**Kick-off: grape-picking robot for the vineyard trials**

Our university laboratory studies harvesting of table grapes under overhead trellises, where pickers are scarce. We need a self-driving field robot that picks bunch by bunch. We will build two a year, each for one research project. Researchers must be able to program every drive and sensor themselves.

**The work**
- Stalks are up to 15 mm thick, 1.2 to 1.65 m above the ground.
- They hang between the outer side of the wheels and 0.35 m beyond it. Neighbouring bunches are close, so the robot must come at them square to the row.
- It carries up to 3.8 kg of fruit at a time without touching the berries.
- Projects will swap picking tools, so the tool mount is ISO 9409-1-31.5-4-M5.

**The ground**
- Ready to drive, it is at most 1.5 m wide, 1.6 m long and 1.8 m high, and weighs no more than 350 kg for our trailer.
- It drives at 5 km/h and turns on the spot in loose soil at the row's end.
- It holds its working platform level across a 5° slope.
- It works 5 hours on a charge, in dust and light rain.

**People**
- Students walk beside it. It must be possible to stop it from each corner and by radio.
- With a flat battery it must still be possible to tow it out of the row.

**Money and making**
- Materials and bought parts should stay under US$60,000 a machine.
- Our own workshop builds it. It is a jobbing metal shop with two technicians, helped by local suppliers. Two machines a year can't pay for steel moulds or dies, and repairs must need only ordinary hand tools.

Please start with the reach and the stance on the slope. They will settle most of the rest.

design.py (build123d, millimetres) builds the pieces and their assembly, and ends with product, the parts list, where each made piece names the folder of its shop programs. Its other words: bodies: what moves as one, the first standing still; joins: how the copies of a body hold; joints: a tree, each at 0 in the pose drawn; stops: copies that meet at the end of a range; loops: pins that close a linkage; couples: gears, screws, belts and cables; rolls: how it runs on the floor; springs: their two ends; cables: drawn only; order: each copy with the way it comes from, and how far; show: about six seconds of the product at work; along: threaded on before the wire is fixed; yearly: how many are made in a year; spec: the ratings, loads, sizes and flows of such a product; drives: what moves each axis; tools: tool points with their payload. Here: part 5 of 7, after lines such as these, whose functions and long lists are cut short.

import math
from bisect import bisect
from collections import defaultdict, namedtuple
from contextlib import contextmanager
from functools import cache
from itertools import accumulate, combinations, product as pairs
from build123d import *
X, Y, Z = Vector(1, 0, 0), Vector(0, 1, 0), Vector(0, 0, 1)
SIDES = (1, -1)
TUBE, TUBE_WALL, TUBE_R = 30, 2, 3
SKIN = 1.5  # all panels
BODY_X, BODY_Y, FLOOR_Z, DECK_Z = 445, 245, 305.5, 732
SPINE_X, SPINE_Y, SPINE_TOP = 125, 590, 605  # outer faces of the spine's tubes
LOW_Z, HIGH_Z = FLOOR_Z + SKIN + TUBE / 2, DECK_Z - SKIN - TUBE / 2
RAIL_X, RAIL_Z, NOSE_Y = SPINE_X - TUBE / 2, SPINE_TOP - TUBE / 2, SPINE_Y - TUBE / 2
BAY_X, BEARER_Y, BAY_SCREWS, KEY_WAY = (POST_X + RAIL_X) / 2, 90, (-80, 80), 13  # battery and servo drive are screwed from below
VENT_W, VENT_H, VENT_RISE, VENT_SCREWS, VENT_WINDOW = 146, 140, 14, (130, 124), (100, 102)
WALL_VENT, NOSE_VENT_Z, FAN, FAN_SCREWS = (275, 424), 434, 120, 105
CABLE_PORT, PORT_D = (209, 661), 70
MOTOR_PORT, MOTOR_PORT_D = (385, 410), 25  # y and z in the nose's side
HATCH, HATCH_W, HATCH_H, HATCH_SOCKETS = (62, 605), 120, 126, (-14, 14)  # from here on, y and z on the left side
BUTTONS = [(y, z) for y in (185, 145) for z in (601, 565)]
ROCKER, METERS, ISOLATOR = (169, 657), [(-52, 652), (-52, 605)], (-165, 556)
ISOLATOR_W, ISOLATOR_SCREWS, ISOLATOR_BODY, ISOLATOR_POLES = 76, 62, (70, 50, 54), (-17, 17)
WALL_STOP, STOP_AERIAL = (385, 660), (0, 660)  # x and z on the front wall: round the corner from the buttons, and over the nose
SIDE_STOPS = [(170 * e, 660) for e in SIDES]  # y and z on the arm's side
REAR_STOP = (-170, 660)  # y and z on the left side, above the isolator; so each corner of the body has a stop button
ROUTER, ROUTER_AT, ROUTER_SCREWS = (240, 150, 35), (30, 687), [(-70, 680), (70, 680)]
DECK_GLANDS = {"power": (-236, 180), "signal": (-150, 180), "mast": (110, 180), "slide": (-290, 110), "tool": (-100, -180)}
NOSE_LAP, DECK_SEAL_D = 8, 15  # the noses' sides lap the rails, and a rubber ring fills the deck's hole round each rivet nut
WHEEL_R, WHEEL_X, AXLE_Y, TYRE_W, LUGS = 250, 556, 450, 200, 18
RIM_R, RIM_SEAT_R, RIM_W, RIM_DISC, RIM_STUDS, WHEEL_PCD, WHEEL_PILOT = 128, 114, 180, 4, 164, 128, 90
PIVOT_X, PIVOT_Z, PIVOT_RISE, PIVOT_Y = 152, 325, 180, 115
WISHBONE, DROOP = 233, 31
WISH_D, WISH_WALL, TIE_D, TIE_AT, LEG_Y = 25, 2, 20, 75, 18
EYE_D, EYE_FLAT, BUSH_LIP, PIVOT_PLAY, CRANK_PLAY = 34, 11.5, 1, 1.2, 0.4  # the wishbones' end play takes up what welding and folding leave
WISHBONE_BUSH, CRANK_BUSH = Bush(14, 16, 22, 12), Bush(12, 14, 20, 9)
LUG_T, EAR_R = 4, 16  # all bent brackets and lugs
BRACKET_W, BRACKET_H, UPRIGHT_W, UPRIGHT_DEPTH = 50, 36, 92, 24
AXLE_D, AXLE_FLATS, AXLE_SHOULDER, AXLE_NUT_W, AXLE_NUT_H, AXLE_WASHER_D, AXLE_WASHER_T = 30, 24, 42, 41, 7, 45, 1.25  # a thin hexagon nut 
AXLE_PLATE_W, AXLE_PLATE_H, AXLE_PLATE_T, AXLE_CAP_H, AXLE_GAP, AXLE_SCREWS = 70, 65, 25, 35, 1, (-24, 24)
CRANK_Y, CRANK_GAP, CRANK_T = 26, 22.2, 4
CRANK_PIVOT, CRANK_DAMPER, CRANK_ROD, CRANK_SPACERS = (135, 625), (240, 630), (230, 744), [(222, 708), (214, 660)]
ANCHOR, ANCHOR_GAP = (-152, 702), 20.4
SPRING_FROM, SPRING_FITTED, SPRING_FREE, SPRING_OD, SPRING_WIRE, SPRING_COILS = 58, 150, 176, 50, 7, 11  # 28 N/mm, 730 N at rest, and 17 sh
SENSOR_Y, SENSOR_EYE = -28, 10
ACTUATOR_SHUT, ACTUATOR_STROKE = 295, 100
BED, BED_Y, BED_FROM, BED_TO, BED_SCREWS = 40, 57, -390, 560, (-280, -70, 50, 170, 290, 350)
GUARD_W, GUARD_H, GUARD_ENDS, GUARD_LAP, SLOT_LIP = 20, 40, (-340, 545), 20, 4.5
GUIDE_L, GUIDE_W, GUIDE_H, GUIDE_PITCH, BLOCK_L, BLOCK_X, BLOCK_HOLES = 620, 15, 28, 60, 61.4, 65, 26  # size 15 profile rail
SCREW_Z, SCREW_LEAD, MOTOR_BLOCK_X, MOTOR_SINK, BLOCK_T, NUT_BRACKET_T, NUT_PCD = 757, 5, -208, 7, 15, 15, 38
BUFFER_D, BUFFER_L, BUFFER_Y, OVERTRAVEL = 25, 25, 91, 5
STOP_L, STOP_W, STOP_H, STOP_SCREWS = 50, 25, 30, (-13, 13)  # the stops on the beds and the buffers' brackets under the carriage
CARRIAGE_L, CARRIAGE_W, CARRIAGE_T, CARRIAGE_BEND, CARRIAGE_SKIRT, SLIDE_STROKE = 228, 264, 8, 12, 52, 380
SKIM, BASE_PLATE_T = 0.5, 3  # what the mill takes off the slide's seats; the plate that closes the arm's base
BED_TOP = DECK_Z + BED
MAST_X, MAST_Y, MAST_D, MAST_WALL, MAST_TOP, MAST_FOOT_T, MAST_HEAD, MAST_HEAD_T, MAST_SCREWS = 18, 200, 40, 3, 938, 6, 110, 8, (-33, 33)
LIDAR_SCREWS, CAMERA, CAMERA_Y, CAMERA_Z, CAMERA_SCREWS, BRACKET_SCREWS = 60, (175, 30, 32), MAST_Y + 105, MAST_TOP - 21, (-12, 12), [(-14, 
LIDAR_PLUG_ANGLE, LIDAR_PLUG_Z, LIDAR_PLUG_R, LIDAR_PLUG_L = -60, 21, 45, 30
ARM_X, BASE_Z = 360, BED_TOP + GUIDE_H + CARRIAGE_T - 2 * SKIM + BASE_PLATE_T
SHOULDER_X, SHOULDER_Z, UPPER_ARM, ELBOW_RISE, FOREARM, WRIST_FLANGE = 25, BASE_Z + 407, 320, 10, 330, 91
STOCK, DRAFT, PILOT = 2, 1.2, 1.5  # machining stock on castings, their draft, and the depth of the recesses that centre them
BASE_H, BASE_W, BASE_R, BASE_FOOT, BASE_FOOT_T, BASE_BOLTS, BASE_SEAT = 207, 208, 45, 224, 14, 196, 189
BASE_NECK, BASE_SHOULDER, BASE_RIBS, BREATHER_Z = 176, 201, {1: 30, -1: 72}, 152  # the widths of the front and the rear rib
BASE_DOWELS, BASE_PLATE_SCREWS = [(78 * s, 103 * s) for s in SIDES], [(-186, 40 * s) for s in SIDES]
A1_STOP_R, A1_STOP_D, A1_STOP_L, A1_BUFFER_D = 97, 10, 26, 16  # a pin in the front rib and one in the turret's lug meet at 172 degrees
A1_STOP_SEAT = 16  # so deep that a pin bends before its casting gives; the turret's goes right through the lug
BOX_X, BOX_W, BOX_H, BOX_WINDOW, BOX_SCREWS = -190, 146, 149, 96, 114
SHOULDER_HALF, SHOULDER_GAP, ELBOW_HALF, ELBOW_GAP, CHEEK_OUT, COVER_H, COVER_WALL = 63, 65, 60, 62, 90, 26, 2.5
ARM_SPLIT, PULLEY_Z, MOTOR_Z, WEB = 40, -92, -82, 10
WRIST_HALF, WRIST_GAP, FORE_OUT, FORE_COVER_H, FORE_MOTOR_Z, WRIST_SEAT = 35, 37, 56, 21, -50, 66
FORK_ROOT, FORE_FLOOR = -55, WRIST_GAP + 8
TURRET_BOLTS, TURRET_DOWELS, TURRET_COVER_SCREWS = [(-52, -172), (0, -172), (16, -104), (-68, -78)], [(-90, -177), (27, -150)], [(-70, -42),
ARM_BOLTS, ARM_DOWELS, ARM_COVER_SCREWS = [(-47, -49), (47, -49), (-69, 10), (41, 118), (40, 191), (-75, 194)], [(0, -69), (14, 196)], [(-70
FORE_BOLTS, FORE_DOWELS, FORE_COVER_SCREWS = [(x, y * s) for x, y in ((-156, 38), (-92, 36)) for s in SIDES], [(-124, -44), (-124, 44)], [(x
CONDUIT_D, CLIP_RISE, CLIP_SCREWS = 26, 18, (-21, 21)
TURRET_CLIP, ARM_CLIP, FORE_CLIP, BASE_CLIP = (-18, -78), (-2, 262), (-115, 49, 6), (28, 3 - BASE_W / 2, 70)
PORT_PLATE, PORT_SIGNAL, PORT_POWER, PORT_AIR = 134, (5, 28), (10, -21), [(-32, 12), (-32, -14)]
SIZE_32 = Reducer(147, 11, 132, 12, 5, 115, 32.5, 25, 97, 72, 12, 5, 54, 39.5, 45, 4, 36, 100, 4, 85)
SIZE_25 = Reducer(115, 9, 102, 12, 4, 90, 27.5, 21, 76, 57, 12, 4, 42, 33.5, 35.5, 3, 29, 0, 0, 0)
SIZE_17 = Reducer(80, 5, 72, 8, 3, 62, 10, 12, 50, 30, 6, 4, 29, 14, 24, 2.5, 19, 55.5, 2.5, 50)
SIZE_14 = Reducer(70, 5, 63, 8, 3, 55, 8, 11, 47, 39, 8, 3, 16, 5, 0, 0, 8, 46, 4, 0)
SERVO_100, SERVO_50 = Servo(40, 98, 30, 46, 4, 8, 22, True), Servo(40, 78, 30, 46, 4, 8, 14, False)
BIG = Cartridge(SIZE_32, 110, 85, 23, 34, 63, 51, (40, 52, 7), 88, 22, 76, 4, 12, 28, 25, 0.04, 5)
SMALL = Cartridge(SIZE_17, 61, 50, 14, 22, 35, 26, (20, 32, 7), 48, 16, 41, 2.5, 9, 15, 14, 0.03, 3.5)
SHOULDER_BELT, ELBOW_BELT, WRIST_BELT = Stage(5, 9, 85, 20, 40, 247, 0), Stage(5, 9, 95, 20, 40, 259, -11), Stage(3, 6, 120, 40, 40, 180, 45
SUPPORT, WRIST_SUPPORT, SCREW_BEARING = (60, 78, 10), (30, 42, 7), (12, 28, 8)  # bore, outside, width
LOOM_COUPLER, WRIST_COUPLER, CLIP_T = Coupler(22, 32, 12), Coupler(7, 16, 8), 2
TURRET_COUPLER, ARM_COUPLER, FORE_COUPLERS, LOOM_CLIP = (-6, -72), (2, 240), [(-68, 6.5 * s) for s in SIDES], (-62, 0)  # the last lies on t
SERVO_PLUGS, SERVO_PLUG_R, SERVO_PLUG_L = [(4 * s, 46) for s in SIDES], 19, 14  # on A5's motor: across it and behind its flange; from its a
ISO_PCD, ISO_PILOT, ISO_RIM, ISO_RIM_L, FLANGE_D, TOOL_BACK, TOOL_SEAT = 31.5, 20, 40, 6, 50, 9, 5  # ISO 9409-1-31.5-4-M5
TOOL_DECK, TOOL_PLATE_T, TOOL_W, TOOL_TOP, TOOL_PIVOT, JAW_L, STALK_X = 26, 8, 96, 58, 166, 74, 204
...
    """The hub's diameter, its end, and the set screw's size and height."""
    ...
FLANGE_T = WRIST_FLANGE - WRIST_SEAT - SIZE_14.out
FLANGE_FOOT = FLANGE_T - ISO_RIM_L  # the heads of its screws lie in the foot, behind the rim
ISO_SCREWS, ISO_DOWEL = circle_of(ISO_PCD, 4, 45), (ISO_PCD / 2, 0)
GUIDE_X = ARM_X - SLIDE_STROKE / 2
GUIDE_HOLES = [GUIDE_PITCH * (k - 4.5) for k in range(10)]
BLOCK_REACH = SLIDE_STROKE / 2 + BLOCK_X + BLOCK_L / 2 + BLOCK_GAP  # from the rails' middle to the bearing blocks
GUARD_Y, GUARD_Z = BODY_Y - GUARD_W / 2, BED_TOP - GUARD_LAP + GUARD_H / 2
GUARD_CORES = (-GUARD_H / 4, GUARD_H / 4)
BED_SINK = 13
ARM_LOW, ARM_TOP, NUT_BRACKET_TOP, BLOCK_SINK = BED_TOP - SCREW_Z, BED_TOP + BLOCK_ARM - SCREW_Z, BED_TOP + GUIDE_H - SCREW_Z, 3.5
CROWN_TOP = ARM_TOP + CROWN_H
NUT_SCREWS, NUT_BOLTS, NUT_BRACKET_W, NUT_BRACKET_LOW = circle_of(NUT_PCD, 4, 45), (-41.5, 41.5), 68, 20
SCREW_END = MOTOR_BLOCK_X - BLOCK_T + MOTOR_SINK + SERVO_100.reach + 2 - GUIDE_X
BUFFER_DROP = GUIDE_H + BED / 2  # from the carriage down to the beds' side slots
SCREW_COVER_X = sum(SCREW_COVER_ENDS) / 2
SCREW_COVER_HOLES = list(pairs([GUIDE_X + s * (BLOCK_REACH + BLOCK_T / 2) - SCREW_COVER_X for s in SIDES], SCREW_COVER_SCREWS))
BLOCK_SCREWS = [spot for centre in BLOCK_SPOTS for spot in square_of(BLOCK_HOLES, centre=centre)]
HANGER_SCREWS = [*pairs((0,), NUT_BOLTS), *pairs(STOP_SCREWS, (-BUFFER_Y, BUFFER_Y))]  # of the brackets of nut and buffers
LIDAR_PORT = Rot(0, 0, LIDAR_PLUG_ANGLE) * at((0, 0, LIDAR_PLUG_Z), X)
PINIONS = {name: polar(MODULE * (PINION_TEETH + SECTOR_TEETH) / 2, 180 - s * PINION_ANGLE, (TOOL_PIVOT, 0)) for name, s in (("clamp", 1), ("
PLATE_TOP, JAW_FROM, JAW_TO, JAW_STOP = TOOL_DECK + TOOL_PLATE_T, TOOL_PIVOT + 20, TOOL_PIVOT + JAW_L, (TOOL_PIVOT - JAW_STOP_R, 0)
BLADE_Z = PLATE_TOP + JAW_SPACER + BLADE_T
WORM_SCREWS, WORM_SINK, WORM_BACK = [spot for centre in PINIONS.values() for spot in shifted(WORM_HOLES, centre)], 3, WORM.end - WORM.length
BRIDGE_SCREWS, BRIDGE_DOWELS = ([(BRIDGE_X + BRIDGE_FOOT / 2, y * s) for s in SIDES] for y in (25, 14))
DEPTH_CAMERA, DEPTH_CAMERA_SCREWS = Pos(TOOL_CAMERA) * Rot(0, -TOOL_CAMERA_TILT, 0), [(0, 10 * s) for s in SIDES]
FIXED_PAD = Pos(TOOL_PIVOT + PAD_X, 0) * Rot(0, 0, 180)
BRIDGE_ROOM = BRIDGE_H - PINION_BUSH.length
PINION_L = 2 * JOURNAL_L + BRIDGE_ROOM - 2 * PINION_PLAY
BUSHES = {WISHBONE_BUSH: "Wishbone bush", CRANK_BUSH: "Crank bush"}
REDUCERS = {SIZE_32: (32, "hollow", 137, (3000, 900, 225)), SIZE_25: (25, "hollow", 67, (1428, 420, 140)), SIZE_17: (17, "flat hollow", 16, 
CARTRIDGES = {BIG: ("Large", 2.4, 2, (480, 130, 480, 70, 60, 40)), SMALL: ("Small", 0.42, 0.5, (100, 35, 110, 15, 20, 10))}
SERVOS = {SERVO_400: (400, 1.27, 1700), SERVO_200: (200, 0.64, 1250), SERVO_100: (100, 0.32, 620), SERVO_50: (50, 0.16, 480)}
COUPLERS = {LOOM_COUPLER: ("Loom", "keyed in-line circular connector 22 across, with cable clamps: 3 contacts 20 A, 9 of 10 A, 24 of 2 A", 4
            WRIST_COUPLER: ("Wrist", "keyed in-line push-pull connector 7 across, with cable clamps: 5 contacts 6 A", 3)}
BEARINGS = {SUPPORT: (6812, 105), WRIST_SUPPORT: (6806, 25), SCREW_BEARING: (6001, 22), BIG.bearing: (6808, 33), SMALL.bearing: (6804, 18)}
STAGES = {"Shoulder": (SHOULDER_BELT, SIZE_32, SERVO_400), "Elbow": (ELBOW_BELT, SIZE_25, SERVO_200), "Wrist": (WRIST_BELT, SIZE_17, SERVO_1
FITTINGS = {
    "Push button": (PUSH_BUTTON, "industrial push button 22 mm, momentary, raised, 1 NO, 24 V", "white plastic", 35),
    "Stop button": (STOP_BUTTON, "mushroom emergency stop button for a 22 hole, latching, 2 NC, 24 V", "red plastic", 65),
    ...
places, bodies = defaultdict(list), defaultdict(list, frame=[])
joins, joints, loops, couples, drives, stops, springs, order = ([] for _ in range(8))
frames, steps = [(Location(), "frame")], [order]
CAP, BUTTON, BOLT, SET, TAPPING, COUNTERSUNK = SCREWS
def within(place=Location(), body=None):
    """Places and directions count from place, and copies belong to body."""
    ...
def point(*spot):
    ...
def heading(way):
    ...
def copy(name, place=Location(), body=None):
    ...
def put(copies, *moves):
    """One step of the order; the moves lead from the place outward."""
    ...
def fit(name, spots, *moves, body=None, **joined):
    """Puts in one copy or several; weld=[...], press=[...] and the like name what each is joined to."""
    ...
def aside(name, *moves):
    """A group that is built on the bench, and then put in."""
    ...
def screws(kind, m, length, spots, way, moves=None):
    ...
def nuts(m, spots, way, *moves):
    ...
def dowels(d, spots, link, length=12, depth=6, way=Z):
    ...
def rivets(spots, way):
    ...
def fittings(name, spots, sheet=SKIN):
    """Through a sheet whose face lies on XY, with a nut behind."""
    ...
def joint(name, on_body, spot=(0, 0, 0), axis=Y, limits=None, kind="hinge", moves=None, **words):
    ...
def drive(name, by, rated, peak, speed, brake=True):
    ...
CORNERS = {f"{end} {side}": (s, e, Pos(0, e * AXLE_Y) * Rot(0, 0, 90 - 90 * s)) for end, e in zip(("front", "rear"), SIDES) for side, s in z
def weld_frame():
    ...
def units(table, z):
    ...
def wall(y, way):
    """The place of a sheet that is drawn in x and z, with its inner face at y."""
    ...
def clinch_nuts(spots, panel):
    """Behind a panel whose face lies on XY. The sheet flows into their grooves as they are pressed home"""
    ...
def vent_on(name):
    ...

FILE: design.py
def fit_body():
    for s, e, _ in CORNERS.values():
        inner = s * (RAIL_X - TUBE / 2 - SKIN)
        fit("Nose side", at((inner + s * SKIN * (s != e), 0, 0), X * e, Y * e), Z * 12 - X * s * 6, Y * e * 420)
        steps[-1][-1]["turn"] = {"at": [inner + s * SKIN, 0, LOW_Z + TUBE / 2 - NOSE_LAP], "axis": [0, -s, 0], "angle": 30}  # it passes the cross tubes leaning
        rivets([(inner, e * y, z) for y, z in NOSE_SIDE_HOLES], -X * s)
        fit("Motor grommet", at((inner + s * SKIN, e * MOTOR_PORT[0], MOTOR_PORT[1]), X * s), X * s * 60)
    with aside("floor", -Z * 120):
        fit("Floor", Pos(0, 0, FLOOR_Z))
        units(FLOOR_UNITS, FLOOR_Z)
    rivets(on(FLOOR_HOLES, FLOOR_Z), -Z)
    screws(BUTTON, 5, 16, on(SPINE_SCREWS, FLOOR_Z), -Z)
    for s, e, _ in CORNERS.values():
        face = lambda x, z: at((s * x, e * BODY_Y, z), Y * e, -X * e)
        with aside("end wall", Y * e * 20, X * s * 420):
            panel = fit("Stop panel" if e > 0 > s else "End panel", at((0, e * (BODY_Y - SKIN * (s != e)), 0), -Y * s, X * s))
            with within(face(*WALL_VENT)):
                clinch_nuts(square_of(*VENT_SCREWS), panel)
            fit("Port grommet", face(*CABLE_PORT), Y * e * 20)
        rivets([(s * x, e * BODY_Y, z) for x, z in END_HOLES], Y * e)
        if e > 0 > s:
            with within(face(*WALL_STOP)):
                fittings("Stop button", [(0, 0)])
        with within(face(*WALL_VENT)):
            if e > 0:
                fit("Fan", at((0, 0, -SKIN), -Z), -Z * 40, -X * s * 260)
                screws(TAPPING, 4.8, 13, on(square_of(FAN_SCREWS), 0), Z)
            vent_on("Wall vent")
    for e, name in zip(SIDES, ("Front panel", "Router panel")):
        fit(name, wall(e * (BODY_Y - SKIN), Y * e), Y * e * 30, Z * 200)
        rivets([(x, e * BODY_Y, z) for x, z in CENTRE_HOLES], Y * e)
    for e in SIDES:
        with within(Rot(0, 0, 90 - 90 * e)):
            fit("Nose top", Pos(0, 0, SPINE_TOP), Z * 160)
            rivets(on(NOSE_TOP_HOLES, SPINE_TOP + SKIN), Z)
            grille = wall(SPINE_Y + SKIN, Y) * Pos(0, NOSE_VENT_Z)
            with aside("nose end", Y * 60):
                panel = fit("Nose end", wall(SPINE_Y, Y))
                with within(grille):
                    clinch_nuts(square_of(*VENT_SCREWS), panel)
            screws(BUTTON, 5, 16, [(x, SPINE_Y + SKIN, z) for x, z in NOSE_END_HOLES], Y)
            with within(grille):
                vent_on("Nose vent")
    with within(wall(BODY_Y, Y)):
        fittings("Stop aerial", [STOP_AERIAL])
    fit("Router grommet", wall(-BODY_Y, -Y) * Pos(0, ROUTER_AT[1]), -Y * 20)
    fit("Router", wall(-BODY_Y, -Y), -Y * 10, Z * 220)
    screws(CAP, 4, 8, [(x, SKIN - BODY_Y, z) for x, z in ROUTER_SCREWS], Y, moves=[Y * 60, Z * 100])
    for s, name in zip(SIDES, ("Servo drive", "Battery")):
        with within(Pos(s * BAY_X, 0, LOW_Z + TUBE / 2)):
            fit(name, Location(), X * s * 340)
            screws(CAP, 6, 10, on(BAY_HOLES, -TUBE_WALL), -Z, moves=[-Z * 50])
    with aside("shelf", Z * 8, X * 620):
        fit("Shelf", Pos(0, 0, SPINE_TOP))
        fit("Shelf grommet", Pos(0, 0, SPINE_TOP + SKIN), Z * 20)
        units(SHELF_UNITS, SPINE_TOP)
        holes, top = BOARD_SCREWS, SPINE_TOP + SKIN + BOARD_RISE
        fit("Standoff", [Pos(spot) for spot in on(holes, SPINE_TOP + SKIN)], Z * 20)
        screws(BUTTON, 3, 6, on(holes, SPINE_TOP), -Z)
        fit("Levelling board", Pos(*BOARD_AT, top), Z * 70)
        screws(BUTTON, 3, 6, on(holes, top + BOARD_T), Z)
    fit("Thumb screw", [Pos(spot) for spot in on(SPINE_SCREWS, SPINE_TOP + SKIN)], Z * 20)
    fit("Lower panel", at((-BODY_X, 0, 0), X), -X * 30)
    with aside("control panel", -X * 80):
        panel = fit("Control panel", at((-BODY_X, 0, 0), X))
        outward = lambda spots: [(-y, z) for y, z in spots]
        with within(at((-BODY_X, 0, 0), -X, -Y)):
            fittings("Push button", outward(BUTTONS))
            fittings("Stop button", outward([REAR_STOP]))
            fit("Rocker switch", Pos(*outward([ROCKER])[0]), Z * 30, snap=panel)
            fit("Meter", [Pos(*spot) for spot in outward(METERS)], Z * 30, snap=panel)
            with within(Pos(*outward([ISOLATOR])[0])):
                put([copy("Isolator"), copy("Isolator knob")], Z * 60)
                fit("Isolator body", Location(), -Z * 30)
                screws(BUTTON, 4, 10, on(square_of(ISOLATOR_SCREWS), -SKIN - 3), -Z)
            clinch_nuts(outward(shifted(HATCH_SCREWS, HATCH)), panel)
            with within(Pos(*outward([HATCH])[0], 3)):
                fit("Hatch", Pos(0, 0, -3), Z * 20)
                screws(BUTTON, 4, 8, on(HATCH_SCREWS, 0), Z)
                for name, z in zip(("Charge socket", "Hatch socket"), HATCH_SOCKETS):
                    fittings(name, [(0, z)], 3)
    with aside("right panel", X * 80), within(at((BODY_X, 0, 0), X)):
        fit("Right panel", Pos(0, 0, -SKIN))
        fittings("Stop button", SIDE_STOPS)
    for s in SIDES:
        screws(BUTTON, 5, 16, [(s * BODY_X, y, z) for y, z in SIDE_HOLES], X * s)
    with aside("deck", Z * 120), within(Pos(0, 0, DECK_Z)):
        fit("Deck", Pos(0, 0, -SKIN))
        for gland in ("Gland", "Small gland", "Power gland", "Conduit gland"):
            fittings(gland, [spot for name, spot in DECK_GLANDS.items() if GLAND_D[name] == FITTINGS[gland][0].d])
    rivets(on(DECK_HOLES, DECK_Z), Z)
    fit("Deck seal", [Pos(spot) for spot in on(DECK_NUTS, PANEL_HIGH)], Z * 10, press=["Deck-1"])


def bushes(bush, eye, x, y, z, length):
    for s in SIDES:
        fit(BUSHES[bush], at((x, y + s * length / 2, z), Y * s), Y * s * (bush.length + 2), press=eye)


def pivot_bolt(m, length, spot, y0, y1):
    """Its head bears at y0 and its nut at y1."""
    way = Y * math.copysign(1, y0 - y1)
    screws(BOLT, m, length, [(spot[0], y0, spot[1])], way)
    nuts(m, [(spot[0], y1, spot[1])], -way)


def pin_bolt(spot, y0, y1):
    """Likewise, with a plain shank."""
    fit("Pin bolt", at((spot[0], y0, spot[1]), Y), Y * 50)
    nuts(8, [(spot[0], y1, spot[1])], -Y)


def wishbone(name, upright, z, lower):
    with within(Pos(PIVOT_X, 0, z) * Rot(0, DROOP, 0), name), aside("wishbone", X * 60):
        outer = fit("Outer eye", at((WISHBONE, 0, 0), Y, -X))
        if lower:
            ways = [(s, Vector(*polar(1, -s * LEG_ANGLE))) for s in SIDES]
            arms = fit("Wishbone leg", [at((EYE_FLAT, s * PIVOT_Y, 0), way, Z.cross(way) * s) for s, way in ways], -X * 30, weld=outer)
            fit("Wishbone tie", at((TIE_AT, 0, 0), Y, X), -X * 100, weld=arms)
            base = fit("Damper seat", Pos(0, 0, WISH_D / 2), Z * 30, weld=arms)
            fit("Damper lug", [at((0, CRANK_Y + y, 0), -Y) for y in (CRANK_GAP / 2 + LUG_T, -CRANK_GAP / 2)], Z * 30, weld=base)
        else:
            arms = fit("Wishbone hoop", Location(), -X * 30, weld=outer) * 2
        eyes = [fit("Inner eye", at((0, s * PIVOT_Y, 0), Y, X), -X * 30, weld=[arm]) for s, arm in zip(SIDES, arms)]
        bushes(WISHBONE_BUSH, outer, WISHBONE, 0, 0, OUTER_EYE)
        for s, eye in zip(SIDES, eyes):
            bushes(WISHBONE_BUSH, eye, 0, s * PIVOT_Y, 0, INNER_EYE)
            for x, y, body in ((0, PIVOT_Y - SLEEVE_L / 2, "frame"), (WISHBONE, 0, upright)):
                fit("Pivot sleeve", at((x, s * y, 0), Y * s), Y * s * (SLEEVE_L + 4), body=body)
    for s in SIDES:
        pivot_bolt(10, 65, (PIVOT_X, z), s * (PIVOT_Y - BRACKET_W / 2), s * (PIVOT_Y + BRACKET_W / 2))


wheels = []


def fit_corner(corner, side):
    lower, upper, upright, wheel, crank, actuator, ram, rod_end, damper = (f"{corner} {part}" for part in ("lower wishbone", "upper wishbone", "upright", "wheel", "crank", "actuator", "ram", "damper rod", "damper"))
    top_pivot, outside, inside = (OUTER_PIVOT[0], OUTER_PIVOT[1] + PIVOT_RISE), CRANK_Y + CRANK_GAP / 2 + CRANK_T, CRANK_Y - CRANK_GAP / 2 - CRANK_T
    spot = lambda xz, y=CRANK_Y: (xz[0], y, xz[1])
    wishbone(lower, upright, PIVOT_Z, True)
    wishbone(upper, upright, PIVOT_Z + PIVOT_RISE, False)
    with within(body=upright):
        with aside("upright", X * 70):
            web = fit("Upright", at((UPRIGHT_X, 0, UPRIGHT_Z), -X, Z))
            jaw = fit("Axle plate", at((UPRIGHT_X, 0, WHEEL_R), X), X * 20, weld=web)
            with within(at((AXLE_X, 0, WHEEL_R), X)):
                motor = put([copy("Hub axle"), copy("Hub shell", body=wheel)], Z * 50)
                joins.append([jaw[0], motor[0], "clamp"])
                fit("Axle cap", Pos(0, 0, -AXLE_PLATE_T), -Y * 90, clamp=motor[:1])
                fit("Tab washer", at((0, 0, AXLE_NUT_Z), -Z), -Z * 45)
                fit("Axle nut", at((0, 0, AXLE_NUT_Z - AXLE_WASHER_T), -Z), -Z * 45)  # it seats the shoulder; a ring spanner turns it while the upright is off its wishbones
                screws(CAP, 10, 55, [(x, -AXLE_GAP / 2 - AXLE_CAP_H, -AXLE_PLATE_T / 2) for x in AXLE_SCREWS], -Y)
        for pivot in (OUTER_PIVOT, top_pivot):
            pivot_bolt(10, 110, pivot, UPRIGHT_W / 2, -UPRIGHT_W / 2)
    with within(Pos(spot(CRANK_DAMPER)) * Rot(0, 90 - DAMPER_ANGLE, 0), damper):
        with aside("damper", Z * 420):
            ends = put([copy("Damper rod", body=rod_end), copy("Damper body")])
            spring = fit("Spring", Pos(0, 0, -SPRING_FROM - SPRING_FITTED), -Z * 330)
            fit("Spring collar", Pos(0, 0, -SPRING_FROM - SPRING_FITTED), -Z * 190)
        springs.append({"copy": spring[0], "from": [damper, point(0, 0, -SPRING_FROM - SPRING_FITTED)], "to": [rod_end, point(0, 0, -SPRING_FROM)]})
        joint(damper, rod_end, axis=Z, limits=DAMPER_TRAVEL, kind="slide")
        stops.extend({"joint": damper, "at": end, "between": ends} for end in DAMPER_TRAVEL)
    bushes(CRANK_BUSH, [f"Crank boss-{list(CORNERS).index(corner) + 1}"], *spot(CRANK_PIVOT), CRANK_BOSS)
    with within(body=crank):
        fit("Crank sleeve", at(spot(CRANK_PIVOT, inside + CRANK_T), Y), Y * 26)
        with aside("crank", Z * 170):
            fit("Crank plate", at((0, inside + CRANK_T, 0), -Y))
            fit("Crank spacer", [at(spot(xz, inside + CRANK_T), Y) for xz in CRANK_SPACERS], Y * 20)
            fit("Crank plate", at((0, outside, 0), -Y), Y * 20)
            for xz in CRANK_SPACERS:
                pin_bolt(xz, outside, inside)
        nuts(8, [spot(CRANK_PIVOT, inside)], -Y, X * 150)
        fit("Pin bolt", at(spot(CRANK_PIVOT, outside), Y), Y * 50)
    pins = ((crank, CRANK_DAMPER), (lower, FOOT))
    for body, xz in pins:
        fit("Damper bolt", at(spot(xz, outside), Y), Y * 130, X * 500, body=body)
        fit("Sensor spacer", at(spot(xz, inside), -Y), -Y * 105, X * 500, body=body)
    with within(Pos(spot(CRANK_DAMPER, SENSOR_Y)) * Rot(0, 90 - DAMPER_ANGLE, 0)):
        put([copy("Sensor rod", body=rod_end), copy("Sensor body", body=damper)], -Y * 32, Z * 420)
    for body, xz in pins:
        with within(body=body):
            nuts(10, [spot(xz, SENSOR_Y - SENSOR_EYE / 2 - 0.1)], -Y)
    with within(Pos(spot(ANCHOR)) * Rot(0, -ACTUATOR_ANGLE, 0)):
        ends = put([copy("Actuator case", body=actuator), copy("Actuator rod", body=ram)], Z * 140)
        joint(ram, actuator, axis=X, limits=(-ACTUATOR_OUT, ACTUATOR_STROKE - ACTUATOR_OUT), kind="slide")
        stops.extend({"joint": ram, "at": end, "between": ends} for end in joints[-1]["range"])
        drive(ram, ends, 1500, 1500, 6)
    pin_bolt(ANCHOR, CRANK_Y + ANCHOR_GAP / 2 + LUG_T, CRANK_Y - ANCHOR_GAP / 2 - LUG_T)
    with within(body=crank):
        pin_bolt(CRANK_ROD, outside, inside)
    with within(at((WHEEL_X, 0, WHEEL_R), X), wheel):
        tyre = put([copy("Rim"), copy("Tyre", Rot(0, 90 - 90 * side, 0))], Z * 130)[1]
        screws(BOLT, 8, 16, on(circle_of(WHEEL_PCD, 6), 2 * RIM_DISC), Z)
        joint(wheel, upright, axis=-Z * side)
    wheels.append([wheel, tyre])
    drive(wheel, motor, 120, 170, 384)  # a turn on the spot in soil takes 100 to 130 N m
    for name, on_body, xz in ((lower, "frame", (PIVOT_X, PIVOT_Z)), (upper, "frame", (PIVOT_X, PIVOT_Z + PIVOT_RISE)), (upright, lower, OUTER_PIVOT), (crank, "frame", CRANK_PIVOT), (actuator, "frame", ANCHOR), (rod_end, crank, CRANK_DAMPER)):
        joint(name, on_body, spot(xz, 0 if name in (lower, upper, upright) else CRANK_Y))
    for between, pin in (([upper, upright], spot(top_pivot, 0)), ([ram, crank], spot(CRANK_ROD)), ([damper, lower], spot(FOOT))):
        loops.append({"between": between, "at": point(*pin), "axis": heading(Y)})

def bearing(size, z, inner, outer, *moves):
    """Both rings; inner and outer are each a body and the copy that holds the ring, or none where it slides."""
    rings = put([copy(f"Bearing {BEARINGS[size][0]} {ring}", Pos(0, 0, z), body) for ring, (body, _) in (("inner", inner), ("outer", outer))], *moves)
    joins.extend([ring, holder, "press"] for ring, (_, holder) in zip(rings, (inner, outer)) if holder)


def servo_motor(servo, rotor_body, *moves, turn=0, plugs=False):
    """Returns its case and its rotor."""
    name, side = f"Servo {SERVOS[servo][0]}", Rot(0, 0, WRIST_BELT.turn)
    leads = [copy(f"{name} plug", side * at((-SERVO_PLUG_R, y, -z), -X)) for y, z in SERVO_PLUGS if plugs]
    return put([copy(f"{name} case"), copy(f"{name} rotor", Rot(0, 0, turn), rotor_body), copy(f"{name} brake"), copy(f"{name} encoder"), *leads], *moves)[:2]


def fit_slide():
    # The beds are shimmed level and the first rail is set to a straight edge; the second is tightened as the carriage runs along it. The shims are left out
    lips, inner = BED_TOP - SLOT_LIP, [GUIDE_X + s * BLOCK_REACH for s in SIDES]
    block_x = [x + s * BLOCK_T / 2 for x, s in zip(inner, SIDES)] + [MOTOR_BLOCK_X - BLOCK_T / 2]
    on_beds = lambda xs, z: on(pairs(xs, (-BED_Y, BED_Y)), z)
    fit("Bed profile", [at((0, e * BED_Y, DECK_Z + BED / 2), X) for e in SIDES], Z * 40)
    fit("Slot nut M4", [Pos(spot) for spot in on_beds([GUIDE_X + x for x in GUIDE_HOLES], lips)], X * 700)
    for s in SIDES:
        fit("Slot nut M6", [Pos(spot) for spot in on_beds([x for x in (*block_x, *GUARD_ENDS) if x * s > 0], lips)], X * s * 280)
    screws(CAP, 6, 45, on_beds(BED_SCREWS, BED_TOP - BED_SINK), Z)
    stop_x, end_stops = [GUIDE_X + s * (SLIDE_STROKE / 2 + OVERTRAVEL + BUFFER_L + STOP_L) for s in SIDES], []
    for e in SIDES:
        with within(at((0, e * (BED_Y + BED / 2), DECK_Z + BED / 2), Y * e)):
            for s, x in zip(SIDES, stop_x):
                fit("Slot nut M6", [Pos(x + u, 0, -SLOT_LIP) for u in STOP_SCREWS], X * s * 340)
            end_stops += fit("Slide stop", [Pos(x, 0) for x in stop_x], Z * 20)
            screws(CAP, 6, 35, [(x + u, 0, STOP_W) for x in stop_x for u in STOP_SCREWS], Z)
    for e in SIDES:
        put([copy("Guide rail", Pos(GUIDE_X, e * BED_Y, BED_TOP)), *[copy("Guide block", Pos(ARM_X + s * BLOCK_X, e * BED_Y, BED_TOP), "slide") for s in SIDES]], Z * 40)
    for s in SIDES[::-1]:
        holes = [GUIDE_X + x for x in GUIDE_HOLES if x * s > 0]
        screws(CAP, 4, 20, on_beds(holes, BED_TOP + GUIDE_W - 5.3), Z)
        for k, y in enumerate((BED_Y, -BED_Y), 1):
            fit("Rail cap", [Pos(x, y, BED_TOP + GUIDE_W) for x in holes], Z * 10, press=[f"Guide rail-{k}"])
    for step in steps[-1][-3:]:
        step["aside"] = {label: [-SLIDE_STROKE, 0, 0] for label in bodies["slide"]}  # the carriages are run to the other end
    with aside("ball screw", Z * 80):
        screw = put([copy("Ball screw", at((GUIDE_X, 0, SCREW_Z), X), "slide screw"), copy("Ball nut", at((ARM_X + NUT_BRACKET_T / 2, 0, SCREW_Z), X), "slide")])
        with within(at((ARM_X - NUT_BRACKET_T / 2, 0, SCREW_Z), X), "slide"):
            fit("Nut bracket", Location(), -Z * 600)
            screws(CAP, 5, 20, on(NUT_SCREWS, NUT_BRACKET_T + 10), Z)
        for k, (s, x) in enumerate(zip(SIDES, inner), 1):
            with within(at((x + s * BLOCK_T, 0, SCREW_Z), -X * s, -Y * s)):
                bearing(SCREW_BEARING, BLOCK_T - SCREW_BEARING[2], ("slide screw", screw[0]), ("frame", f"Bearing block-{k}"), -Z * 70)
                fit("Bearing block", Location(), -Z * 80)
        coupling = fit("Coupling", at((GUIDE_X + SCREW_END - 1, 0, SCREW_Z), X), -X * 20, body="slide screw", clamp=screw[:1])
    with within(at((MOTOR_BLOCK_X - BLOCK_T, 0, SCREW_Z), X)), aside("slide motor", -Z * 30, Y * 90):
        fit("Motor block", Location())
        with within(Pos(0, 0, MOTOR_SINK)):
            motor = servo_motor(SERVO_100, "slide screw", -Z * 30)
        screws(CAP, 4, 14, on(servo_spots(SERVO_100), BLOCK_T), Z)
    joins.append([coupling[0], motor[1], "clamp"])
    screws(BUTTON, 6, 16, on_beds(block_x, SCREW_Z + ARM_TOP - BLOCK_SINK), Z)
    with within(Pos(SCREW_COVER_X, 0, SCREW_Z + CROWN_TOP + SKIN)):
        fit("Screw cover", at(z=-Z), Z * 40)
        screws(BUTTON, 4, 8, on(SCREW_COVER_HOLES, 0), Z)
    with aside("guard", Z * 90):
        fit("Side bar", [at((sum(GUARD_ENDS) / 2, e * GUARD_Y, GUARD_Z), X) for e in SIDES])
        for s, x in zip(SIDES[::-1], GUARD_ENDS):
            bar = fit("End bar", at((x, 0, GUARD_Z), Y, -X), X * s * 30)
            screws(BUTTON, 5, 30, [(x + s * GUARD_W / 2, e * GUARD_Y, GUARD_Z + z) for e in SIDES for z in GUARD_CORES], X * s)
            for e in SIDES:
                fit("End cap", at((x, e * BODY_Y, GUARD_Z), Y * e), Y * e * 10, press=bar)
    screws(BUTTON, 6, 30, on_beds(GUARD_ENDS, GUARD_Z + GUARD_H / 2), Z)
    with within(Pos(ARM_X, 0, BASE_Z - BASE_PLATE_T), "slide"):
        with aside("carriage", Z * 90):
            carriage = fit("Carriage", at((0, 0, SKIM), -Z))
            for e in SIDES:
                with within(Pos(0, e * BUFFER_Y, 2 * SKIM - CARRIAGE_T - BUFFER_DROP)):
                    fit("Buffer bracket", Location(), -Z * 30)
                    buffers = [fit("Buffer", at((s * STOP_L / 2, 0, 0), X * s), X * s * 16)[0] for s in SIDES]
            screws(COUNTERSUNK, 6, 20, on(HANGER_SCREWS[2:], 0), Z)
        screws(COUNTERSUNK, 4, 12, on(BLOCK_SCREWS, 0), Z)
        screws(COUNTERSUNK, 6, 20, on(HANGER_SCREWS[:2], 0), Z)
        dowels(6, on(BASE_DOWELS, 0), carriage, 16, 7)
    joint("slide", "frame", (ARM_X, 0, BED_TOP), X, (-SLIDE_STROKE - OVERTRAVEL, OVERTRAVEL), "slide")  # from buffer to buffer; the controller keeps to the stroke
    joint("slide screw", "frame", (GUIDE_X, 0, SCREW_Z), X)
    couples.append({"follows": "slide screw", "drive": "slide", "ratio": -360 / SCREW_LEAD, "between": screw, "unit": True})
    stops.extend({"joint": "slide", "at": end, "between": list(pair)} for end, pair in zip((OVERTRAVEL, -SLIDE_STROKE - OVERTRAVEL), zip(buffers, end_stops[2:])))
    drive("slide", motor, 360, 1080, 250)


def fit_mast():
    with within(Pos(MAST_X, MAST_Y)):
        with aside("mast", -Y * 6, Z * 40):
            foot = fit("Mast foot", Pos(0, 0, DECK_Z))
            tube = fit("Mast tube", Pos(0, 0, DECK_Z + MAST_FOOT_T), Z * 30, weld=foot)  # TIG
            fit("Mast head", Pos(0, 0, MAST_TOP), Z * 30, weld=tube)
            with within(Pos(0, 0, MAST_TOP + MAST_HEAD_T)):
                put([copy(f"Lidar {part}") for part in ("base", "window", "cap")] + [copy("Lidar plug", LIDAR_PORT * Pos(0, 0, LIDAR_PLUG_R))], Z * 30)
            screws(CAP, 4, 14, on(square_of(LIDAR_SCREWS), MAST_TOP), -Z)
            with aside("camera", -Z * 12, Y * 60):
                fit("Camera bracket", Pos(0, 0, MAST_TOP))
                fit("Stereo camera", at((0, CAMERA_Y - MAST_Y, CAMERA_Z), Y), Y * 20)
                screws(CAP, 3, 10, [(x, CAMERA_Y - MAST_Y - 5, CAMERA_Z) for x in CAMERA_SCREWS], -Y)
            screws(CAP, 4, 12, on(BRACKET_SCREWS, MAST_TOP - 6), -Z)
        screws(CAP, 6, 20, [(x, 0, DECK_Z + MAST_FOOT_T) for x in MAST_SCREWS], Z, moves=[Z * 90, -Y * 40, -X * 570])


def reducer(unit, axis, limits, *moves, way=Z, turn=0):
    """A reducer on the present body; its output turns the next link, which bears the axis's name."""
    name, fixed = f"Reducer {REDUCERS[unit][0]}", frames[-1][1]
    parts = put([copy(f"{name} housing"), copy(f"{name} output", body=axis), copy(f"{name} input", Rot(0, 0, turn), f"{axis} input")], *moves)
    joint(axis, fixed, axis=way, limits=limits)
    joint(f"{axis} input", fixed, axis=way)
    couples.append({"follows": f"{axis} input", "drive": axis, "ratio": -100, "between": [parts[2], parts[1]], "unit": True})
    return parts[2]


def flange_screws(unit, length):
    screws(CAP, unit.m, length, on(flange_spots(unit), unit.flange), Z)


def output_screws(unit, wall_t=WEB, length=16):
    screws(CAP, unit.out_m, length, on(output_spots(unit), unit.out + wall_t), Z)


def frameless_drive(unit, axis, limits, peak, speed):
    size, z, spinning, gear_unit = CARTRIDGES[unit][0], stations(unit), f"{axis} input", unit.reducer
    with aside("frameless drive", Z * (20 - z.end)):
        wave_generator = reducer(gear_unit, axis, limits)
        shaft = fit(f"{size} rotor shaft", Location(), -Z * 30, body=spinning, press=[wave_generator])
        rotor = fit(f"{size} rotor", Location(), -Z * 90, body=spinning, glue=shaft)
        bearing(unit.bearing, z.floor - unit.bearing[2], (spinning, shaft[0]), (frames[-1][1], None), -Z * 60)  # pressed on by its inner ring
        with aside("motor cup", -Z * 100):  # it slides on over two guide rods in the reducer's threads, which keep the stator off the magnets
            cup = fit(f"{size} motor cup", Location())
            fit(f"{size} lead bush", at((0, 0, lead_z(unit)), -X), -X * 20, press=cup)
            stator = fit(f"{size} stator", Location(), Z * 50, glue=cup)
            fit(f"{size} wave spring", Pos(0, 0, z.lip), Z * 60)
        screws(CAP, gear_unit.back_m, 5 * round((-z.rim - gear_unit.depth + 5) / 5), on(back_spots(gear_unit), z.rim), -Z)
        for fixed, turning in (("brake magnet", "brake disc"), ("encoder head", "encoder disc")):
            joins.append([put([copy(f"{size} {fixed}"), copy(f"{size} {turning}", body=spinning)], -Z * 45)[1], shaft[0], "glue"])
        screws(CAP, unit.m, 5 * round((z.back - z.end + 6) / 5), on(circle_of(unit.brake_pcd, 3), z.end), -Z)
    flange_screws(gear_unit, 20 if unit is BIG else 12)
    drive(axis, stator + rotor, REDUCERS[gear_unit][2], peak, speed)


def belt_drive(name, axis, limits, seat_z, motor_z, face, lengths, peak, speed):
    """Reducer and servo from the near side, pulleys and belt on the far side."""
    stage, unit, servo = STAGES[name]
    (large, small), tail, motor_at, link = pulley_turns(stage), seat_z - unit.tail, motor_spot(stage), frames[-1][1]
    with within(Pos(0, 0, seat_z)):
        reducer(unit, axis, limits, Z * 60, way=-Z, turn=large)
        flange_screws(unit, lengths[0])
    with within(Pos(*motor_at, motor_z) * Rot(0, 0, stage.turn) * Rot(180, 0, 0)):
        motor = servo_motor(servo, f"{axis} motor", -Z * 190, turn=stage.turn - small, plugs=stage is WRIST_BELT)
        screws(BUTTON, servo.m, lengths[1], on(servo_spots(servo), motor_z - face), Z)
        joint(f"{axis} motor", link, axis=Z)
    with within(Pos(0, 0, tail) * Rot(0, 0, large) * Rot(180, 0, 0), f"{axis} input"):
        pulleys = fit(f"{name} pulley", Location(), Z * 20)
        screws(CAP, unit.tail_m, lengths[2], on(tail_spots(unit), stage.width + 3), Z)
    with within(Pos(*motor_at, tail) * Rot(0, 0, small) * Rot(180, 0, 0), f"{axis} motor"):
        pulleys += fit(f"{name} motor pulley", Location(), Z * 30)
        _, _, m, z = pulley_hub(stage, servo)
        screws(SET, m, lengths[3], [(servo.shaft * 5 / 12 + lengths[3], 0, z)], X)
    belt = fit(f"{name} belt", Pos(0, 0, tail - stage.width - 3) * Rot(0, 0, stage.angle))
    steps[-1][-1]["in_place"] = "wound"  # it goes on with its pulleys, and is tensioned in the motor's slots
    couples.append({"follows": f"{axis} motor", "drive": f"{axis} input", "between": pulleys[::-1], "belt": belt[0]})
    drive(axis, motor, REDUCERS[unit][2], peak, speed)


def covers(near, far, spots, m, face):
    for s, (name, turn) in zip(SIDES, (near, far)):
        fit(name, Pos(0, 0, s * face) * Rot(turn, 0, 0), Z * s * 40)
        screws(CAP, m, 4 * m, on(spots, s * (face + 2 * m)), Z * s)


def clip(place, kind, m, length):
    with within(place):
        fit("Conduit clip", Location(), Z * 20)
        screws(kind, m, length, [(k, 0, 4) for k in CLIP_SCREWS], Z)


def coupled(coupler, place, clipped, length):
    """A plug and its socket along Y, in clips that are screwed to the floor on XY."""
    name, rise = COUPLERS[coupler][0], coupler.d / 2 + CLIP_T
    with within(place):
        with aside("coupler", Z * 40):
            halves = put([copy(f"{name} {half}", at((0, 0, rise), Y * s)) for s, half in zip(SIDES, ("plug", "socket"))])
            for s in clipped:
                fit(f"{name} clip", Pos(0, s * coupler.half / 2), Y * s * coupler.half, clamp=[halves[s < 0]])
        screws(BUTTON, 3, length, [(clip_reach(coupler), s * coupler.half / 2, CLIP_T) for s in clipped], Z)


BASE = Pos(ARM_X, 0, BASE_Z)
SHOULDER = at((ARM_X + SHOULDER_X, 0, SHOULDER_Z), -Y)
ELBOW_AXIS = SHOULDER * Pos(*ELBOW)
WRIST = ELBOW_AXIS * Pos(FOREARM, ELBOW_RISE)
TOOL = WRIST * Pos(WRIST_FLANGE, 0) * Rot(-90, 0, 0)
PORT = BASE * at((BOX_X - 3, 0, PORT_Z), -X, -Y)
A1_SEAT, A4_SEAT, A6_SEAT = BASE * Pos(0, 0, BASE_SEAT), ELBOW_AXIS * at((ROLL_SEAT, ELBOW_RISE, 0), X), WRIST * at((WRIST_SEAT, 0, 0), X)


def fit_arm():
    # A2 and A3 end just short of where their own castings meet. The controller keeps the tool off the deck and the mast;
    # each range is given as if it were free of the others
    with within(BASE, "slide"):
        with aside("arm base", Z * 40):
            fit("Base plate", Pos(0, 0, -BASE_PLATE_T))
            fit("Loom clip", Pos(*LOOM_CLIP) * Rot(0, 0, 90), Z * 20)
            screws(COUNTERSUNK, 3, 10, on([BASE_CLIP_SCREW], -BASE_PLATE_T), -Z)
            nuts(3, on([BASE_CLIP_SCREW], CLIP_T), Z)
            base = fit("Arm base", Location(), Z * 40)
            screws(COUNTERSUNK, 3, 8, on(BASE_PLATE_SCREWS, -BASE_PLATE_T), -Z)
            fit("Breather", at(BREATHER_AT, BREATHER_WAY, Z), BREATHER_WAY * 12)
            pin = dowels(A1_STOP_D, [(A1_STOP_R, 0, BASE_SHOULDER)], base, A1_STOP_L, A1_STOP_SEAT)
            fit("Stop buffer", Pos(A1_STOP_R, 0, BASE_SHOULDER), Z * 20, press=pin)
        screws(CAP, 8, 25, on(square_of(BASE_BOLTS), BASE_FOOT_T), Z)
        clip(at(BASE_CLIP, -Y, Z), CAP, 4, 12)
    with within(PORT, "slide"):
        with aside("connector plate", Z * 30):
            fit("Connector plate", Pos(0, 0, -3))
            fittings("Power socket", [PORT_POWER], 3)
            fittings("Arm socket", [PORT_SIGNAL], 3)
            fittings("Air fitting", PORT_AIR, 3)
        screws(CAP, 4, 10, on(square_of(BOX_SCREWS), 0), Z)
        fit("Power plug", Pos(*PORT_POWER), Z * 20)
        fit("Arm plug", Pos(*PORT_SIGNAL), Z * 20)
    with within(A1_SEAT, "slide"):
        frameless_drive(BIG, "A1", (-170, 170), 333, 90)
        fit("Base ring", Pos(0, 0, BASE_H - BASE_SEAT), Z * 20)
        screws(BUTTON, 3, 8, on(RING_SCREWS, BASE_H - BASE_SEAT + 2), Z)
    with within(body="A1"):
        with aside("turret", Z * 30), within(SHOULDER):
            turret = fit("Turret", Location())
            dowels(A1_STOP_D, [(-SHOULDER_X - A1_STOP_R, TURRET_FOOT - PILOT, 0)], turret, A1_STOP_L, A1_STOP_SEAT + 1, -Y)
        with within(A1_SEAT):
            output_screws(SIZE_32)
            tube = fit("Large guard tube", Pos(0, 0, SIZE_32.out + WEB), Z * 400, glue=turret)
            fit("Large loom bush", Pos(0, 0, SIZE_32.out + WEB), Z * 300, press=tube)
    with within(SHOULDER, "A1"):
        fit("Saddle lid", Location(), Y * 180, glue=turret)
        belt_drive("Shoulder", "A2", (-50, 120), SHOULDER_SEAT, MOTOR_Z, -CHEEK_OUT, (20, 16, 18, 8), 333, 90)
    with within(SHOULDER, "A2"):
        arm = fit("Upper arm", Location(), Z * 180)
        with within(Pos(0, 0, SHOULDER_SEAT)):
            output_screws(SIZE_32)
    with within(ELBOW_AXIS, "A2"):
        belt_drive("Elbow", "A3", (-200, 45), ELBOW_SEAT, MOTOR_Z, -CHEEK_OUT, (16, 16, 16, 8), 157, 90)
    with within(ELBOW_AXIS, "A3"):
        elbow = fit("Elbow housing", Location(), Z * 130)
        with within(Pos(0, 0, ELBOW_SEAT)):
            output_screws(SIZE_25)
        bearing(SUPPORT, ELBOW_HALF - 1 - SUPPORT[2], ("A2", None), ("A3", elbow[0]), Z * 20)
    with within(SHOULDER, "A2"):
        dowels(5, on(ARM_DOWELS, ARM_SPLIT), arm)
        cheek = fit("Arm cheek", Location(), Z * 50)
        screws(CAP, 6, 25, on(ARM_BOLTS, ARM_SPLIT + 14), Z)
        bearing(SUPPORT, SHOULDER_HALF - 1 - SUPPORT[2], ("A1", None), ("A2", cheek[0]), Z * 20)
        coupled(LOOM_COUPLER, Pos(*ARM_COUPLER, ELBOW_GAP + WEB), SIDES, 8)
        covers(("Near arm cover", 0), ("Far arm cover", 0), ARM_COVER_SCREWS, 4, CHEEK_OUT)
        clip(Pos(*ARM_CLIP, CHEEK_OUT + COVER_H), TAPPING, 3.5, 13)
    with within(SHOULDER, "A1"):
        dowels(5, on(TURRET_DOWELS, SHOULDER_GAP), turret)
        fit("Turret cheek", Location(), Z * 70)
        screws(CAP, 6, 20, on(TURRET_BOLTS, SHOULDER_GAP + 9), Z)
        coupled(LOOM_COUPLER, Pos(*TURRET_COUPLER, SHOULDER_GAP + WEB), SIDES, 8)
        covers(("Near turret cover", 0), ("Far turret cover", 0), TURRET_COVER_SCREWS, 4, CHEEK_OUT)
        clip(Pos(*TURRET_CLIP, CHEEK_OUT + COVER_H), TAPPING, 3.5, 13)
    with within(A4_SEAT, "A3"):
        frameless_drive(SMALL, "A4", (-180, 180), 37, 180)
    with within(body="A4"):
        forearm = fit("Forearm", WRIST, X * 30)
        with within(A4_SEAT):
            output_screws(SIZE_17)
            tube = fit("Small guard tube", Pos(0, 0, SIZE_17.out + WEB), Z * 330, glue=forearm)
            fit("Small loom bush", Pos(0, 0, SIZE_17.out + WEB), Z * 260, press=tube)
    with within(WRIST, "A4"):
        fit("Fork cap", at((FORK_ROOT, 0, 0), X), X * 20, press=forearm)
        belt_drive("Wrist", "A5", (-120, 120), FORE_SEAT, FORE_MOTOR_Z, -FORE_OUT, (10, 12, 12, 5), 37, 180)
        wrist = fit("Wrist housing", Location(), Z * 100, body="A5")
        with within(Pos(0, 0, FORE_SEAT), "A5"):
            output_screws(SIZE_17, 5.5, 12)
        bearing(WRIST_SUPPORT, WRIST_HALF - WRIST_SUPPORT[2], ("A4", None), ("A5", wrist[0]), Z * 20)
        dowels(4, on(FORE_DOWELS, WRIST_GAP), forearm)
        fit("Forearm cheek", Location(), Z * 40)
        screws(CAP, 4, 16, on(FORE_BOLTS, WRIST_GAP + 8), Z)
        for s, spot in zip(SIDES, FORE_COUPLERS):
            coupled(WRIST_COUPLER, Pos(*spot, FORE_FLOOR) * Rot(0, 0, 90 * s), [-s], 6)
        covers(("Forearm cover", 0), ("Forearm cover", 180), FORE_COVER_SCREWS, 3, FORE_OUT)
        clip(at(FORE_CLIP, Y, Z), CAP, 4, 10)
    with within(A6_SEAT, "A5"):
        with aside("wrist drive", Z * 110):
            wave_generator = reducer(SIZE_14, "A6", (-180, 180))
            with within(Pos(0, 0, -SIZE_14.depth)):
                motor = servo_motor(SERVO_50, "A6 input", -Z * 30)
                screws(CAP, 4, 12, on(servo_spots(SERVO_50), -servo_flange(SERVO_50)), -Z)
        joins.append([motor[1], wave_generator, "press"])  # a push fit that drives by the shaft's flat
        flange_screws(SIZE_14, 12)
        drive("A6", motor, REDUCERS[SIZE_14][2], 19, 180)


def fit_jaws():
    turns, motors, pinions, levers = {"clamp": -PINION_ANGLE, "blade": PINION_ANGLE}, {}, {}, {}
    bed = fit("Tool plate", Pos(0, 0, TOOL_DECK))
    fit("Pinion bush", [Pos(spot) for spot in on(PINIONS.values(), PLATE_TOP - PINION_BUSH.length)], Z * 20, press=bed)
    dowels(4, on(BRIDGE_DOWELS, PLATE_TOP), bed)
    stop_pin = dowels(JAW_STOP_D, [(*JAW_STOP, PLATE_TOP)], bed, 22, TOOL_PLATE_T)
    for name, spot in PINIONS.items():
        with within(Pos(*spot, TOOL_DECK)):
            motors[name] = put([copy("Tool servo case"), copy("Tool servo output", Rot(0, 0, turns[name]), f"{name} pinion"), copy("Tool servo motor"), copy("Tool servo tags")], -Z * 30)[:2]
    screws(BUTTON, 4, 10, on(WORM_SCREWS, PLATE_TOP - WORM_SINK), Z)

    def pinion(name, over):
        place = Pos(*PINIONS[name], PLATE_TOP + BRIDGE_ROOM / 2) * Rot(0, 0, turns[name]) * Rot(over, 0, 0) * Pos(0, 0, -PINION_L / 2)
        pinions[name] = fit("Pinion", place, Z * 25, body=f"{name} pinion")

    pinion("clamp", 0)
    with within(Pos(TOOL_PIVOT, 0, PLATE_TOP)):
        fit("Jaw spacer", Location(), Z * 20)
        fit("Lower shim", Location(), Z * 20)
        with within(Pos(0, 0, SHIM) * Rot(0, 0, CLAMP_OPEN), "clamp"):
            levers["clamp"] = fit("Clamp jaw", Location(), Z * 25)
            fit("Jaw pad", Pos(PAD_X, 0), Z * 20, glue=levers["clamp"])
    pinion("blade", 180)
    fixed = fit("Fixed jaw", Pos(0, 0, PLATE_TOP), Z * 20)
    fit("Jaw pad", Pos(0, 0, PLATE_TOP + SHIM) * FIXED_PAD, Z * 20, glue=fixed)
    fit("Counter blade", Pos(0, 0, PLATE_TOP + JAW_SPACER), Z * 20)
    screws(CAP, 5, 16, on(JAW_SCREWS, BLADE_Z), Z)
    with within(Pos(TOOL_PIVOT, 0)):
        levers["blade"] = fit("Blade", Pos(0, 0, BLADE_Z) * Rot(0, 0, BLADE_OPEN), Z * 20, body="blade")
        fit("Upper shim", Pos(0, 0, BLADE_Z + BLADE_T), Z * 20)
        seat_z = BLADE_Z + BLADE_T + THRUST_T
        for way in (-Z, Z):
            fit("Disc spring", at((0, 0, seat_z + DISC_FITTED), way), Z * 20)
        fit("Shoulder screw", Pos(0, 0, seat_z + 2 * DISC_FITTED - PIVOT_L), Z * 45)  # its shoulder ends inside the plate, so the nut sets the springs
        fit("Pivot washer", Pos(0, 0, TOOL_DECK - 1.6), -Z * 20)
        nuts(8, [(0, 0, TOOL_DECK - 1.6)], -Z)
    with within(Pos(0, 0, PLATE_TOP)):
        with aside("bridge", Z * 25):
            bridge = fit("Pinion bridge", Location())
            fit("Pinion bush", [Pos(spot) for spot in on(PINIONS.values(), BRIDGE_ROOM)], Z * 20, press=bridge)
        screws(CAP, 4, 20, on(BRIDGE_SCREWS, BRIDGE_ROOM - 1), Z)
    for name, swing, level in (("clamp", CLAMP_OPEN, PLATE_TOP + SHIM + JAW_T / 2), ("blade", BLADE_OPEN, BLADE_Z + BLADE_T / 2)):
        joint(name, "A6", (TOOL_PIVOT, 0, level), -Z, (0, swing))
        joint(f"{name} pinion", "A6", (*PINIONS[name], PLATE_TOP), -Z)
        couples.append({"follows": f"{name} pinion", "drive": name, "ratio": -SECTOR_TEETH / PINION_TEETH, "between": pinions[name] + levers[name]})
        stops.extend({"joint": name, "at": end, "between": levers[name] + stop_pin} for end in (0, swing))
        drive(name, motors[name], 11, 24, 15)


def fit_tool():
    with within(TOOL, "A6"):
        with within(at((-FLANGE_T, 0, 0), X)):
            with aside("tool flange", Z * 20):  # its dowel is pressed on an anvil, so that the reducer's bearing takes none of that force
                flange = fit("Tool flange", Location())
                dowels(5, on([ISO_DOWEL], FLANGE_T), flange)
            screws(CAP, 3, 10, on(output_spots(SIZE_14), FLANGE_FOOT - 4), Z)
        fit("Tool body", Location(), X * 20)
        screws(BUTTON, 5, 12, [(TOOL_SEAT, y, z) for y, z in ISO_SCREWS], X)
        with within(DEPTH_CAMERA):
            fit("Depth camera", Location(), -Z * 20)
            screws(CAP, 3, 8, on(DEPTH_CAMERA_SCREWS, TOOL_WALL), Z)
        with aside("jaws", Z * 60):
            fit_jaws()
        for name in ("Tool socket", "Tool plug"):
            fit(name, at((*TOOL_SOCKET, TOOL_DECK), -Z), -Z * 50)
        fit("Tool cover", Location(), Z * 30)
        screws(TAPPING, 4.2, 22, on(TOOL_SCREWS, PLATE_TOP + 4), Z)


weld_frame()
fit_body()
for corner, (side, _, place) in CORNERS.items():
    with within(place):
        fit_corner(corner, side)
fit_slide()
fit_mast()
fit_arm()
fit_tool()


# ---------------------------------------------------------------- Cables. Each holds all the cores of its circuit
#
# 48 V, 200 A: battery > fuse > isolator > contactor 1 > contactor 2 > fused busbar; 35 mm2, minus straight to the busbar. Fuses and busbar lie behind the nose ends.
#   The precharge relay puts 10 Ohm across contactor 2, by a make contact and a 7.5 A fuse. Its coil hangs on the stop's second channel, so a stop opens that way too.
#   It passes contactor 2's coil current once the bus is within 5 V of the battery, after about 0.3 s, and drops out after 1 s if the bus has not risen.
#   Busbar > four wheel controllers (30 A each, 4 mm2) > hub motors, with their Hall sensors and brakes, through the hollow axles.
#   Busbar > servo drive (60 A, 10 mm2) > slide servo (9 A peak), with its brake and encoder, and the arm by two cables whose plugs differ:
#     power, 18 across, M40: 9 x 2.5 mm2 for A1, A2, A3 (21, 25, 17 A peak), 9 x 1 mm2 for A4, A5, A6 (9, 9, 5 A peak), 12 x 0.34 mm2 for the six 24 V brakes;
#     signal, 9 across, M25: 24 x 0.14 mm2 for the six encoders.
#     In the arm each axis has its own leads from both sockets, with PTFE cores: 1.5 mm2 for A1 and A2, 1 mm2 for A3, 0.5 mm2 for the wrist.
#   The lower socket of the hatch charges the battery at 14 A through its own fused port, which is dead until the charger closes the pilot contact.
# 24 V, 20 A, cut by the stop: drive converter on the busbar (10 A) > levelling board (four H-bridges, 3 A each) > four actuators; the board's 5 V feeds their four
#   potentiometers and the four travel sensors, which end on its eight analogue inputs: stroke and spring together give each wheel's height.
#   The same converter > tool driver (1.2 A each; the clamp's limit sets its grip) > conduit > the tool's plug > two worm motors.
# 24 V, 20 A, always on: converter, fed ahead of the contactors through a 20 A fuse > safety relay, radio stop, release battery and two fans.
# 12 V, 15 A: converter on the same fuse > two computers. Their Ethernet leads feed the router and the lidar, and their USB the cameras and the inertial unit.
# Stop: four buttons, the isolator's auxiliary contacts and the radio receiver, with its aerial outside, in two channels > safety relay. Its seven contacts carry
#   1: contactor 1's coil (0.5 A) and the drive converter's enable; 2: the precharge relay, and through it contactor 2's coil;
#   3 and 4: the two channels of safe torque off, on the servo drive and on all four wheel controllers; 5 and 6 in series: the hub brakes' feed (3.2 A);
#   7: the feed of the servo drive's seven brakes (3 A), which safe torque off also switches. So no brake can stay lifted, whatever a rolling motor feeds back,
#   and the drive's chopper takes that current. The relay reads the mirror contacts, and comes back only by the first push button.
# Release: the release battery works with the stop pressed, the isolator off or the main battery flat, and only while one of the other three push buttons is held.
#   The second lifts the hub brakes, for pushing or towing by the wishbones; the third those of arm and slide, which sink slowly on their shorted windings;
#   the fourth runs clamp and blade open. No other motor can be driven from it. By hand, the jaws come off with their pivot's nut, under the tool's plate.
# CAN: computer 1 > levelling board, tool driver, servo drive and wheel controllers. Rocker, meters and the hatch's upper socket end on computer 1.

cables = []
RED_LEAD, BLACK_LEAD, GREY_LEAD, BLUE_LEAD = "red rubber", "black rubber", "#c9cbcd plastic", "#1565d8 plastic"
BRAKE_LEAD, ENCODER_LEAD = 3, 2.5


def via(*spots, body="frame", place=Location()):
    return [(body, (place * Pos(*spot)).position) for spot in spots]


def tangents(route):
    ways = [(b - a).normalized() for (_, a), (_, b) in zip(route, route[1:])]
    return [(a + b).normalized() for a, b in zip(ways[:1] + ways, ways + ways[-1:])]


def cable(d, finish, route):
    cables.append({"d": d, "finish": finish, "through": [[body, [round(v, 2) for v in spot], [round(v, 3) for v in way]] for (body, spot), way in zip(route, tangents(route))]})


def beside(route, r, angle):
    """The way of one cable in a loom."""
    ways, out = tangents(route), []
    side = Plane((0, 0, 0), z_dir=ways[0]).x_dir
    for (body, spot), way in zip(route, ways):
        side = (side - way * side.dot(way)).normalized()
        out.append((body, spot + side.rotate(Axis((0, 0, 0), way), angle) * r))
    return out


def terminal(name, end, x=0, k=0, rise=30):
    """A terminal on top of a unit, at its front (1) or rear (-1) end, and the point above it."""
    (_, length, h), spots = (FLOOR_UNITS | SHELF_UNITS)[name]
    x, y, z = spots[k][0] + x, spots[k][1] + end * (length / 2 - 8), (FLOOR_Z if name in FLOOR_UNITS else SPINE_TOP) + SKIN + h
    return via((x, y, z), (x, y, z + min(rise, HIGH_Z - 29 - z)))


def straight(route, bend=30):
    """A way whose long runs lie straight between their bends."""
    out = route[:1]
    for (body, a), (next_body, b) in zip(route, route[1:]):
        way = (b - a).normalized() * bend
        out += [(body, a + way), (body, b - way)] * (body == next_body and (b - a).length > 3 * bend) + [(next_body, b)]
    return out


def link(d, finish, start, end, *spots):
    cable(d, finish, straight(start + via(*spots) + end[::-1]))

def board_plug(x, y):
    return via(*[(BOARD_AT[0] + x, BOARD_AT[1] + y, SPINE_TOP + SKIN + BOARD_RISE + BOARD_T + z) for z in (0, 60)])


def through_shelf(x, y):
    return (x, y, SPINE_TOP - 45), (x, y, SPINE_TOP + 35)


def through_gland(name, dx=0):
    x, y = DECK_GLANDS[name]
    return [(x + dx, y, DECK_Z + z) for z in (-22, -8, 30, 45)]
